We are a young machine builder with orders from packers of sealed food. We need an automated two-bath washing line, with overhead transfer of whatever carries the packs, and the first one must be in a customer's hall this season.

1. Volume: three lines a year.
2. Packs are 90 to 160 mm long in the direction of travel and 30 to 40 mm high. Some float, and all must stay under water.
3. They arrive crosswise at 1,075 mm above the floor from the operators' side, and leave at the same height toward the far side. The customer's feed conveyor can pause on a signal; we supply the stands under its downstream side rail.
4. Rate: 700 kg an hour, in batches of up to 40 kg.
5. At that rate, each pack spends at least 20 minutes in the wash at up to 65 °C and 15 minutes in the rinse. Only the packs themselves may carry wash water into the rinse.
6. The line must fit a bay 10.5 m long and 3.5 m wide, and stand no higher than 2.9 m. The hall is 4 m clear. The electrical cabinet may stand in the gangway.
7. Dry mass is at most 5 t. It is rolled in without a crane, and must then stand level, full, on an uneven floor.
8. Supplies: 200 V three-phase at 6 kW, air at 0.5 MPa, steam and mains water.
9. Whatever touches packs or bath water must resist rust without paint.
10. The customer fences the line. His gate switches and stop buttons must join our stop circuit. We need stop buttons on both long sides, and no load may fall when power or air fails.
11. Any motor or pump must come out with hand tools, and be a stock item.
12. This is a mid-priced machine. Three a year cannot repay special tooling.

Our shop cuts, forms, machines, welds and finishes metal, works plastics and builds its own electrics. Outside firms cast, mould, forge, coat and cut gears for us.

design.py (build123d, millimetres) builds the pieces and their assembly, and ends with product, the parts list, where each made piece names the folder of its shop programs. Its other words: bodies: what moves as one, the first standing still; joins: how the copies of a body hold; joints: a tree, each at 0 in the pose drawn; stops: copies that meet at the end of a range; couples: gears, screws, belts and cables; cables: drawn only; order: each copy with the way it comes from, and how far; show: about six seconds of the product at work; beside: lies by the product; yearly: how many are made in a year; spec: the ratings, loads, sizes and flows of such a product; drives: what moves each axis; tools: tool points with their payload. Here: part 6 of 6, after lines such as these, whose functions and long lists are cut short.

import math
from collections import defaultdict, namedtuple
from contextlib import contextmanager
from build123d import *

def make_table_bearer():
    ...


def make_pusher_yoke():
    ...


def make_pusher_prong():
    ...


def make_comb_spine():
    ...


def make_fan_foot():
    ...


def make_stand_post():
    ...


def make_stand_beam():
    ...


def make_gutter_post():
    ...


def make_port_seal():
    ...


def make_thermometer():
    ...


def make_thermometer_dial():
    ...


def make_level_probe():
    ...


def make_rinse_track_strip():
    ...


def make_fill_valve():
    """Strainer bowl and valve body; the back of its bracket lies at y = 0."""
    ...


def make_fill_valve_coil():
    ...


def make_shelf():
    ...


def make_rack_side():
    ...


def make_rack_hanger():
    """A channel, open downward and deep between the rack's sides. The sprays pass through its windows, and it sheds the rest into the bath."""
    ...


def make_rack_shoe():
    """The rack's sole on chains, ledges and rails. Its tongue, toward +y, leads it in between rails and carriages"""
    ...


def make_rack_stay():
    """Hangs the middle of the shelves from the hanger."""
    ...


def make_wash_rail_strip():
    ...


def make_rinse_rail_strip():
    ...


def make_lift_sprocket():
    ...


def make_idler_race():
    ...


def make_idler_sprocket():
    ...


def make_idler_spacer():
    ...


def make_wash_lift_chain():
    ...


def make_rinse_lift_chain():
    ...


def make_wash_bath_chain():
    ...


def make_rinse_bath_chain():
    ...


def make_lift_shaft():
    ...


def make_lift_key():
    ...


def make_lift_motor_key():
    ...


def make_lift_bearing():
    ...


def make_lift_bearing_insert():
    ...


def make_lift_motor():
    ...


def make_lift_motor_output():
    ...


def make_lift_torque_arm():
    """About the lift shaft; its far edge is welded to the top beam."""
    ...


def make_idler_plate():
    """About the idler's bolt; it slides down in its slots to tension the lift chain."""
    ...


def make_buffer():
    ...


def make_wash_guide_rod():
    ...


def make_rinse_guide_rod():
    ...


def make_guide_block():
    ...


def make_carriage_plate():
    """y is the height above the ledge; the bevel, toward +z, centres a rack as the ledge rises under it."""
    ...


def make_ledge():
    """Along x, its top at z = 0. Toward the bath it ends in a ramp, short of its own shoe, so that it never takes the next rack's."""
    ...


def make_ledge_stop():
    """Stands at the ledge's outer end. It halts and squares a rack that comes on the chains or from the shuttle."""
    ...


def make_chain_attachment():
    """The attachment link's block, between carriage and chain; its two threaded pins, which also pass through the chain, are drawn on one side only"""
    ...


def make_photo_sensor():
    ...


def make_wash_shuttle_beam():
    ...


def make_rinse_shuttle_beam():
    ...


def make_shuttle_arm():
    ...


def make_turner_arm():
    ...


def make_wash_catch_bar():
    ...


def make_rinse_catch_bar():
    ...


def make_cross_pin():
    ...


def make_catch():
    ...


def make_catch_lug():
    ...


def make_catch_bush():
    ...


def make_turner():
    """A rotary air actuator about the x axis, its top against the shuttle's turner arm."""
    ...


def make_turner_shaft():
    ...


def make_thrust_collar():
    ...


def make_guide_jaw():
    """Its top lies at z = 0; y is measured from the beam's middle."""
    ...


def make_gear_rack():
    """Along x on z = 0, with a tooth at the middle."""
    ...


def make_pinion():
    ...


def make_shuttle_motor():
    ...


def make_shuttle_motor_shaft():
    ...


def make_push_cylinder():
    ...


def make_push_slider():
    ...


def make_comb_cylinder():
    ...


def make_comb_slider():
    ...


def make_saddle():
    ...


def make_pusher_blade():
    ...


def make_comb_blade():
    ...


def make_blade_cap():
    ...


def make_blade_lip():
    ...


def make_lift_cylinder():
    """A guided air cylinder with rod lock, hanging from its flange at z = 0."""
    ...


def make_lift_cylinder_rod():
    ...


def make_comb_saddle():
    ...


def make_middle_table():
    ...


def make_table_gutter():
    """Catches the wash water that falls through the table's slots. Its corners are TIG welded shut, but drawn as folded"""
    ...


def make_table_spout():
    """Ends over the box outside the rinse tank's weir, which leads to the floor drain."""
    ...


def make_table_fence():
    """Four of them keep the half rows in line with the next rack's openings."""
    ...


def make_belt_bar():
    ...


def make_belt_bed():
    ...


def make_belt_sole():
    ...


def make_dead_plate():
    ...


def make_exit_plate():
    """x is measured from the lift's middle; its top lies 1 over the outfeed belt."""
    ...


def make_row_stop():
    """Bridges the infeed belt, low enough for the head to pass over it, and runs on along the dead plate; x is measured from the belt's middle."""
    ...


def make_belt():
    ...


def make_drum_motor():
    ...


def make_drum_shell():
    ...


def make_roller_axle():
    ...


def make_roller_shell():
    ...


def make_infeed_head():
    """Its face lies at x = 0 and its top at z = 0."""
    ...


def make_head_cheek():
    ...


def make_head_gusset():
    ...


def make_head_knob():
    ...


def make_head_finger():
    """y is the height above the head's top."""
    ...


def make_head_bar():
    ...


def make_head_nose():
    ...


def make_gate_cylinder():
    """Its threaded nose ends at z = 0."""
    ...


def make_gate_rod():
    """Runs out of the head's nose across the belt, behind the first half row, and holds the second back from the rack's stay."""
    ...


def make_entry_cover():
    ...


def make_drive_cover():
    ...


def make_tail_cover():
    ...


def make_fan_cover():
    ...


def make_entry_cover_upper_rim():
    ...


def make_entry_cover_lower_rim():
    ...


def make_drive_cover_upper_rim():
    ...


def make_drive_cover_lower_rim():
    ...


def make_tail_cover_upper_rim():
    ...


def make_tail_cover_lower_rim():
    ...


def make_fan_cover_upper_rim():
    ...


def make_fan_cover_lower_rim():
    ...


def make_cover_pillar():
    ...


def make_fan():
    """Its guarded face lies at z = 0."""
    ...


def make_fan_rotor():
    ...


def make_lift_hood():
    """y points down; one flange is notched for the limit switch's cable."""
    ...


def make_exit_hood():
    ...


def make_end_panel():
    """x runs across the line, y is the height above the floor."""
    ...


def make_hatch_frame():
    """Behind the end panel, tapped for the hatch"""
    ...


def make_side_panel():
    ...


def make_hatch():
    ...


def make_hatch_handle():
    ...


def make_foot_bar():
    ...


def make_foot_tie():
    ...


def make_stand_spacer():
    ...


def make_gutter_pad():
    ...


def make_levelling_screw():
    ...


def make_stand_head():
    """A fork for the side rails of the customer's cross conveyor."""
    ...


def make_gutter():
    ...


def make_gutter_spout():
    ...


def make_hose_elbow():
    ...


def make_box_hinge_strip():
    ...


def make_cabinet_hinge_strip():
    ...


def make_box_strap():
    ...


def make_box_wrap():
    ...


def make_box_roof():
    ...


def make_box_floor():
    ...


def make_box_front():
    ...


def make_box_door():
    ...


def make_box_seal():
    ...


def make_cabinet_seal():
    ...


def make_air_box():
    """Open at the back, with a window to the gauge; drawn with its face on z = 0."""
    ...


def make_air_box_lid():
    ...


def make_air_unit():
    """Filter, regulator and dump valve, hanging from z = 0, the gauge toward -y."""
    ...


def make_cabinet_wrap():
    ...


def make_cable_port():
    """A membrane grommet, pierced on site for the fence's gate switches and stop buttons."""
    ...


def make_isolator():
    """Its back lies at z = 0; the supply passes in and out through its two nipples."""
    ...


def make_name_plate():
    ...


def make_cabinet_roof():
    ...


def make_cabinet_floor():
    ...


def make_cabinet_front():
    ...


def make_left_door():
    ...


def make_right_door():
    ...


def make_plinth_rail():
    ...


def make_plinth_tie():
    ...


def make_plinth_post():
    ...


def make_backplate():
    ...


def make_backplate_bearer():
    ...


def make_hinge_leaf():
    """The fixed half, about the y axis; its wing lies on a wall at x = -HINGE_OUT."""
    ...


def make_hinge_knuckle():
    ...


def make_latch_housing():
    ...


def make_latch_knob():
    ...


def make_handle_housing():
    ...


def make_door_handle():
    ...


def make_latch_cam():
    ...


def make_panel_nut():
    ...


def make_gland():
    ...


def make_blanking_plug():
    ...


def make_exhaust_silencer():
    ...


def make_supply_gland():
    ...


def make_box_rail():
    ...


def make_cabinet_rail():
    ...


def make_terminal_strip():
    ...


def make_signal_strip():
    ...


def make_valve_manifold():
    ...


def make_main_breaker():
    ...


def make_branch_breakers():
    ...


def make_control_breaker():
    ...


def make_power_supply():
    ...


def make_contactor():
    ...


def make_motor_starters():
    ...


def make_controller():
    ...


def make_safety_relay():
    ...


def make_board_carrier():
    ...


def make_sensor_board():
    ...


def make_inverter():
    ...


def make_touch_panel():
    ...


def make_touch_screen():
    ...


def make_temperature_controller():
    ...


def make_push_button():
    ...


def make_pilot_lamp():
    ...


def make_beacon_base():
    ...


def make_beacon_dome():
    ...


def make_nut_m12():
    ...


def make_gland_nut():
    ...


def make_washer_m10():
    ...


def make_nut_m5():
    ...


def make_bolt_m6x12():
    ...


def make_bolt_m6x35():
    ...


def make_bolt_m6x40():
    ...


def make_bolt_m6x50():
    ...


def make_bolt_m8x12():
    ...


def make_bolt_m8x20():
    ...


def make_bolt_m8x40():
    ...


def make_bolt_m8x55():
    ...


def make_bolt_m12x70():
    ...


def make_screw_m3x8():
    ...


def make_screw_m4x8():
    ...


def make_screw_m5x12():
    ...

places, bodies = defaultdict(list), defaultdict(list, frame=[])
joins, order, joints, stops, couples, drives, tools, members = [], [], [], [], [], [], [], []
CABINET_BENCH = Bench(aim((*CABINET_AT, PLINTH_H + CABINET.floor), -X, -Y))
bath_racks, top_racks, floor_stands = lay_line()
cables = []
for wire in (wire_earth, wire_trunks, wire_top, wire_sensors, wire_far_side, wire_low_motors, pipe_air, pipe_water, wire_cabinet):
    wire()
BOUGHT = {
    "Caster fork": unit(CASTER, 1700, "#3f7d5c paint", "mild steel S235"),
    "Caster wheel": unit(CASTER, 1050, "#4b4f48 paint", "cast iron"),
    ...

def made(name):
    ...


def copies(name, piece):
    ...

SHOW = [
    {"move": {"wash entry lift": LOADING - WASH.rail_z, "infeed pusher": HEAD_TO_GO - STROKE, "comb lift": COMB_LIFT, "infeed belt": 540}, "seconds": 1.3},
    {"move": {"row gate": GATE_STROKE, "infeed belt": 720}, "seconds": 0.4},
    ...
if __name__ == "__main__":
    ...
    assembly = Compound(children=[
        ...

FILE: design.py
        *copies("Wash bath chain", make_wash_bath_chain()),  # Wash bath chain
        *copies("Wash rail strip", make_wash_rail_strip()),  # Wash rail strip
        *copies("Rinse track strip", make_rinse_track_strip()),  # Rinse track strip
        *copies("Rinse bath chain", make_rinse_bath_chain()),  # Rinse bath chain
        *copies("Rinse rail strip", make_rinse_rail_strip()),  # Rinse rail strip
        *copies("Table bearer", make_table_bearer()),  # Table bearer
        *copies("Middle table", make_middle_table()),  # Middle table
        *copies("Table fence", make_table_fence()),  # Table fence
        *copies("Table gutter", make_table_gutter()),  # Table gutter
        *copies("Table spout", make_table_spout()),  # Table spout
        *copies("Bolt M6x40", make_bolt_m6x40()),  # Bolt M6x40
        *copies("Belt bed", make_belt_bed()),  # Belt bed
        *copies("Belt bar", make_belt_bar()),  # Belt bar
        *copies("Belt sole", make_belt_sole()),  # Belt sole
        *copies("Dead plate", make_dead_plate()),  # Dead plate
        *copies("Row stop", make_row_stop()),  # Row stop
        *copies("Bolt M6x35", make_bolt_m6x35()),  # Bolt M6x35
        *copies("Drum motor", make_drum_motor()),  # Drum motor
        *copies("Drum shell", make_drum_shell()),  # Drum shell
        *copies("Roller axle", make_roller_axle()),  # Roller axle
        *copies("Roller shell", make_roller_shell()),  # Roller shell
        *copies("Bolt M8x20", make_bolt_m8x20()),  # Bolt M8x20
        *copies("Belt", make_belt()),  # Belt
        *copies("Exit plate", make_exit_plate()),  # Exit plate
        *copies("Push cylinder", make_push_cylinder()),  # Push cylinder
        *copies("Push slider", make_push_slider()),  # Push slider
        *copies("Saddle", make_saddle()),  # Saddle
        *copies("Pusher yoke", make_pusher_yoke()),  # Pusher yoke
        *copies("Pusher prong", make_pusher_prong()),  # Pusher prong
        *copies("Pusher blade", make_pusher_blade()),  # Pusher blade
        *copies("Comb cylinder", make_comb_cylinder()),  # Comb cylinder
        *copies("Comb slider", make_comb_slider()),  # Comb slider
        *copies("Lift cylinder", make_lift_cylinder()),  # Lift cylinder
        *copies("Lift cylinder rod", make_lift_cylinder_rod()),  # Lift cylinder rod
        *copies("Comb saddle", make_comb_saddle()),  # Comb saddle
        *copies("Comb spine", make_comb_spine()),  # Comb spine
        *copies("Comb blade", make_comb_blade()),  # Comb blade
        *copies("Blade cap", make_blade_cap()),  # Blade cap
        *copies("Blade lip", make_blade_lip()),  # Blade lip
        *copies("Rack hanger", make_rack_hanger()),  # Rack hanger
        *copies("Rack side", make_rack_side()),  # Rack side
        *copies("Shelf", make_shelf()),  # Shelf
        *copies("Rack shoe", make_rack_shoe()),  # Rack shoe
        *copies("Rack stay", make_rack_stay()),  # Rack stay
        *copies("Buffer", make_buffer()),  # Buffer
        *copies("Carriage plate", make_carriage_plate()),  # Carriage plate
        *copies("Ledge", make_ledge()),  # Ledge
        *copies("Ledge stop", make_ledge_stop()),  # Ledge stop
        *copies("Chain attachment", make_chain_attachment()),  # Chain attachment
        *copies("Nut M5", make_nut_m5()),  # Nut M5
        *copies("Guide block", make_guide_block()),  # Guide block
        *copies("Bolt M8x55", make_bolt_m8x55()),  # Bolt M8x55
        *copies("Wash guide rod", make_wash_guide_rod()),  # Wash guide rod
        *copies("Shuttle motor", make_shuttle_motor()),  # Shuttle motor
        *copies("Shuttle motor shaft", make_shuttle_motor_shaft()),  # Shuttle motor shaft
        *copies("Lift key", make_lift_key()),  # Lift key
        *copies("Wash shuttle beam", make_wash_shuttle_beam()),  # Wash shuttle beam
        *copies("Gear rack", make_gear_rack()),  # Gear rack
        *copies("Shuttle arm", make_shuttle_arm()),  # Shuttle arm
        *copies("Catch lug", make_catch_lug()),  # Catch lug
        *copies("Catch bush", make_catch_bush()),  # Catch bush
        *copies("Turner arm", make_turner_arm()),  # Turner arm
        *copies("Turner", make_turner()),  # Turner
        *copies("Turner shaft", make_turner_shaft()),  # Turner shaft
        *copies("Thrust collar", make_thrust_collar()),  # Thrust collar
        *copies("Wash catch bar", make_wash_catch_bar()),  # Wash catch bar
        *copies("Cross pin", make_cross_pin()),  # Cross pin
        *copies("Guide jaw", make_guide_jaw()),  # Guide jaw
        *copies("Bolt M8x40", make_bolt_m8x40()),  # Bolt M8x40
        *copies("Pinion", make_pinion()),  # Pinion
        *copies("Catch", make_catch()),  # Catch
        *copies("Bolt M6x50", make_bolt_m6x50()),  # Bolt M6x50
        *copies("Lift torque arm", make_lift_torque_arm()),  # Lift torque arm
        *copies("Lift shaft", make_lift_shaft()),  # Lift shaft
        *copies("Lift motor key", make_lift_motor_key()),  # Lift motor key
        *copies("Lift motor", make_lift_motor()),  # Lift motor
        *copies("Lift motor output", make_lift_motor_output()),  # Lift motor output
        *copies("Lift sprocket", make_lift_sprocket()),  # Lift sprocket
        *copies("Lift bearing", make_lift_bearing()),  # Lift bearing
        *copies("Lift bearing insert", make_lift_bearing_insert()),  # Lift bearing insert
        *copies("Washer M10", make_washer_m10()),  # Washer M10
        *copies("Idler race", make_idler_race()),  # Idler race
        *copies("Idler sprocket", make_idler_sprocket()),  # Idler sprocket
        *copies("Bolt M12x70", make_bolt_m12x70()),  # Bolt M12x70
        *copies("Idler spacer", make_idler_spacer()),  # Idler spacer
        *copies("Idler plate", make_idler_plate()),  # Idler plate
        *copies("Wash lift chain", make_wash_lift_chain()),  # Wash lift chain
        *copies("Rinse guide rod", make_rinse_guide_rod()),  # Rinse guide rod
        *copies("Rinse shuttle beam", make_rinse_shuttle_beam()),  # Rinse shuttle beam
        *copies("Rinse catch bar", make_rinse_catch_bar()),  # Rinse catch bar
        *copies("Rinse lift chain", make_rinse_lift_chain()),  # Rinse lift chain
        *copies("Photo sensor", make_photo_sensor()),  # Photo sensor
        *copies("Port seal", make_port_seal()),  # Port seal
        *copies("Level probe", make_level_probe()),  # Level probe
        *copies("Thermometer", make_thermometer()),  # Thermometer
        *copies("Thermometer dial", make_thermometer_dial()),  # Thermometer dial
        *copies("Air box", make_air_box()),  # Air box
        *copies("Air box lid", make_air_box_lid()),  # Air box lid
        *copies("Air unit", make_air_unit()),  # Air unit
        *copies("Infeed head", make_infeed_head()),  # Infeed head
        *copies("Head gusset", make_head_gusset()),  # Head gusset
        *copies("Head cheek", make_head_cheek()),  # Head cheek
        *copies("Head knob", make_head_knob()),  # Head knob
        *copies("Head bar", make_head_bar()),  # Head bar
        *copies("Head finger", make_head_finger()),  # Head finger
        *copies("Head nose", make_head_nose()),  # Head nose
        *copies("Gate cylinder", make_gate_cylinder()),  # Gate cylinder
        *copies("Gate rod", make_gate_rod()),  # Gate rod
        *copies("Bolt M8x12", make_bolt_m8x12()),  # Bolt M8x12
        *copies("Side panel", make_side_panel()),  # Side panel
        *copies("Cover pillar", make_cover_pillar()),  # Cover pillar
        *copies("Entry cover", make_entry_cover()),  # Entry cover
        *copies("Entry cover upper rim", make_entry_cover_upper_rim()),  # Entry cover upper rim
        *copies("Entry cover lower rim", make_entry_cover_lower_rim()),  # Entry cover lower rim
        *copies("Fill valve", make_fill_valve()),  # Fill valve
        *copies("Fill valve coil", make_fill_valve_coil()),  # Fill valve coil
        *copies("Screw M5x12", make_screw_m5x12()),  # Screw M5x12
        *copies("Bolt M6x12", make_bolt_m6x12()),  # Bolt M6x12
        *copies("Drive cover", make_drive_cover()),  # Drive cover
        *copies("Drive cover upper rim", make_drive_cover_upper_rim()),  # Drive cover upper rim
        *copies("Drive cover lower rim", make_drive_cover_lower_rim()),  # Drive cover lower rim
        *copies("Tail cover", make_tail_cover()),  # Tail cover
        *copies("Tail cover upper rim", make_tail_cover_upper_rim()),  # Tail cover upper rim
        *copies("Tail cover lower rim", make_tail_cover_lower_rim()),  # Tail cover lower rim
        *copies("Fan foot", make_fan_foot()),  # Fan foot
        *copies("Lift hood", make_lift_hood()),  # Lift hood
        *copies("Exit hood", make_exit_hood()),  # Exit hood
        *copies("Fan cover", make_fan_cover()),  # Fan cover
        *copies("Fan cover upper rim", make_fan_cover_upper_rim()),  # Fan cover upper rim
        *copies("Fan cover lower rim", make_fan_cover_lower_rim()),  # Fan cover lower rim
        *copies("Fan", make_fan()),  # Fan
        *copies("Fan rotor", make_fan_rotor()),  # Fan rotor
        *copies("End panel", make_end_panel()),  # End panel
        *copies("Hatch frame", make_hatch_frame()),  # Hatch frame
        *copies("Hatch", make_hatch()),  # Hatch
        *copies("Hatch handle", make_hatch_handle()),  # Hatch handle
        *copies("Box strap", make_box_strap()),  # Box strap
        *copies("Box wrap", make_box_wrap()),  # Box wrap
        *copies("Box hinge strip", make_box_hinge_strip()),  # Box hinge strip
        *copies("Box floor", make_box_floor()),  # Box floor
        *copies("Box roof", make_box_roof()),  # Box roof
        *copies("Box front", make_box_front()),  # Box front
        *copies("Box rail", make_box_rail()),  # Box rail
        *copies("Exhaust silencer", make_exhaust_silencer()),  # Exhaust silencer
        *copies("Gland", make_gland()),  # Gland
        *copies("Signal strip", make_signal_strip()),  # Signal strip
        *copies("Terminal strip", make_terminal_strip()),  # Terminal strip
        *copies("Valve manifold", make_valve_manifold()),  # Valve manifold
        *copies("Board carrier", make_board_carrier()),  # Board carrier
        *copies("Sensor board", make_sensor_board()),  # Sensor board
        *copies("Screw M3x8", make_screw_m3x8()),  # Screw M3x8
        *copies("Box seal", make_box_seal()),  # Box seal
        *copies("Box door", make_box_door()),  # Box door
        *copies("Hinge leaf", make_hinge_leaf()),  # Hinge leaf
        *copies("Hinge knuckle", make_hinge_knuckle()),  # Hinge knuckle
        *copies("Latch housing", make_latch_housing()),  # Latch housing
        *copies("Latch knob", make_latch_knob()),  # Latch knob
        *copies("Panel nut", make_panel_nut()),  # Panel nut
        *copies("Latch cam", make_latch_cam()),  # Latch cam
        *copies("Blanking plug", make_blanking_plug()),  # Blanking plug
        *copies("Cabinet wrap", make_cabinet_wrap()),  # Cabinet wrap
        *copies("Cabinet hinge strip", make_cabinet_hinge_strip()),  # Cabinet hinge strip
        *copies("Cabinet floor", make_cabinet_floor()),  # Cabinet floor
        *copies("Cabinet roof", make_cabinet_roof()),  # Cabinet roof
        *copies("Cabinet front", make_cabinet_front()),  # Cabinet front
        *copies("Plinth rail", make_plinth_rail()),  # Plinth rail
        *copies("Plinth tie", make_plinth_tie()),  # Plinth tie
        *copies("Plinth post", make_plinth_post()),  # Plinth post
        *copies("Backplate bearer", make_backplate_bearer()),  # Backplate bearer
        *copies("Backplate", make_backplate()),  # Backplate
        *copies("Cabinet rail", make_cabinet_rail()),  # Cabinet rail
        *copies("Main breaker", make_main_breaker()),  # Main breaker
        *copies("Contactor", make_contactor()),  # Contactor
        *copies("Control breaker", make_control_breaker()),  # Control breaker
        *copies("Branch breakers", make_branch_breakers()),  # Branch breakers
        *copies("Inverter", make_inverter()),  # Inverter
        *copies("Power supply", make_power_supply()),  # Power supply
        *copies("Controller", make_controller()),  # Controller
        *copies("Motor starters", make_motor_starters()),  # Motor starters
        *copies("Safety relay", make_safety_relay()),  # Safety relay
        *copies("Isolator", make_isolator()),  # Isolator
        *copies("Gland nut", make_gland_nut()),  # Gland nut
        *copies("Cable port", make_cable_port()),  # Cable port
        *copies("Supply gland", make_supply_gland()),  # Supply gland
        *copies("Cabinet seal", make_cabinet_seal()),  # Cabinet seal
        *copies("Beacon base", make_beacon_base()),  # Beacon base
        *copies("Beacon dome", make_beacon_dome()),  # Beacon dome
        *copies("Left door", make_left_door()),  # Left door
        *copies("Handle housing", make_handle_housing()),  # Handle housing
        *copies("Door handle", make_door_handle()),  # Door handle
        *copies("Right door", make_right_door()),  # Right door
        *copies("Name plate", make_name_plate()),  # Name plate
        *copies("Push button", make_push_button()),  # Push button
        *copies("Pilot lamp", make_pilot_lamp()),  # Pilot lamp
        *copies("Touch panel", make_touch_panel()),  # Touch panel
        *copies("Touch screen", make_touch_screen()),  # Touch screen
        *copies("Screw M4x8", make_screw_m4x8()),  # Screw M4x8
        *copies("Temperature controller", make_temperature_controller()),  # Temperature controller
        *copies("Foot bar", make_foot_bar()),  # Foot bar
        *copies("Levelling screw", make_levelling_screw()),  # Levelling screw
        *copies("Nut M12", make_nut_m12()),  # Nut M12
        *copies("Stand post", make_stand_post()),  # Stand post
        *copies("Stand spacer", make_stand_spacer()),  # Stand spacer
        *copies("Stand head", make_stand_head()),  # Stand head
        *copies("Stand beam", make_stand_beam()),  # Stand beam
        *copies("Foot tie", make_foot_tie()),  # Foot tie
        *copies("Gutter post", make_gutter_post()),  # Gutter post
        *copies("Gutter pad", make_gutter_pad()),  # Gutter pad
        *copies("Gutter", make_gutter()),  # Gutter
        *copies("Gutter spout", make_gutter_spout()),  # Gutter spout
        *copies("Hose elbow", make_hose_elbow()),  # Hose elbow
    ])

product = {
    "name": "Two-bath washing line with overhead rack transfer",
    "yearly": 3,
    "pieces": {name: BOUGHT.get(name) or made(name) for name in places},
    "bodies": bodies,
    # Screws on moving bodies, gear motors and bearings go in with medium thread locker, which no join lists
    "joins": joins,
    # A rack goes right round its module; its slide gives one step of that way, or its room on the ledges
    "joints": joints,
    "stops": stops,
    "couples": couples,
    "drives": drives,
    "tools": tools,
    "cables": cables,
    # "wound": a chain or belt is laid round its wheels open, and closed by its connecting link or hinge pin
    "order": order,
    "show": SHOW,
    "beside": floor_stands,
    "spec": {"grams": 3900000, "volts": 200, "watts": 6000},
}
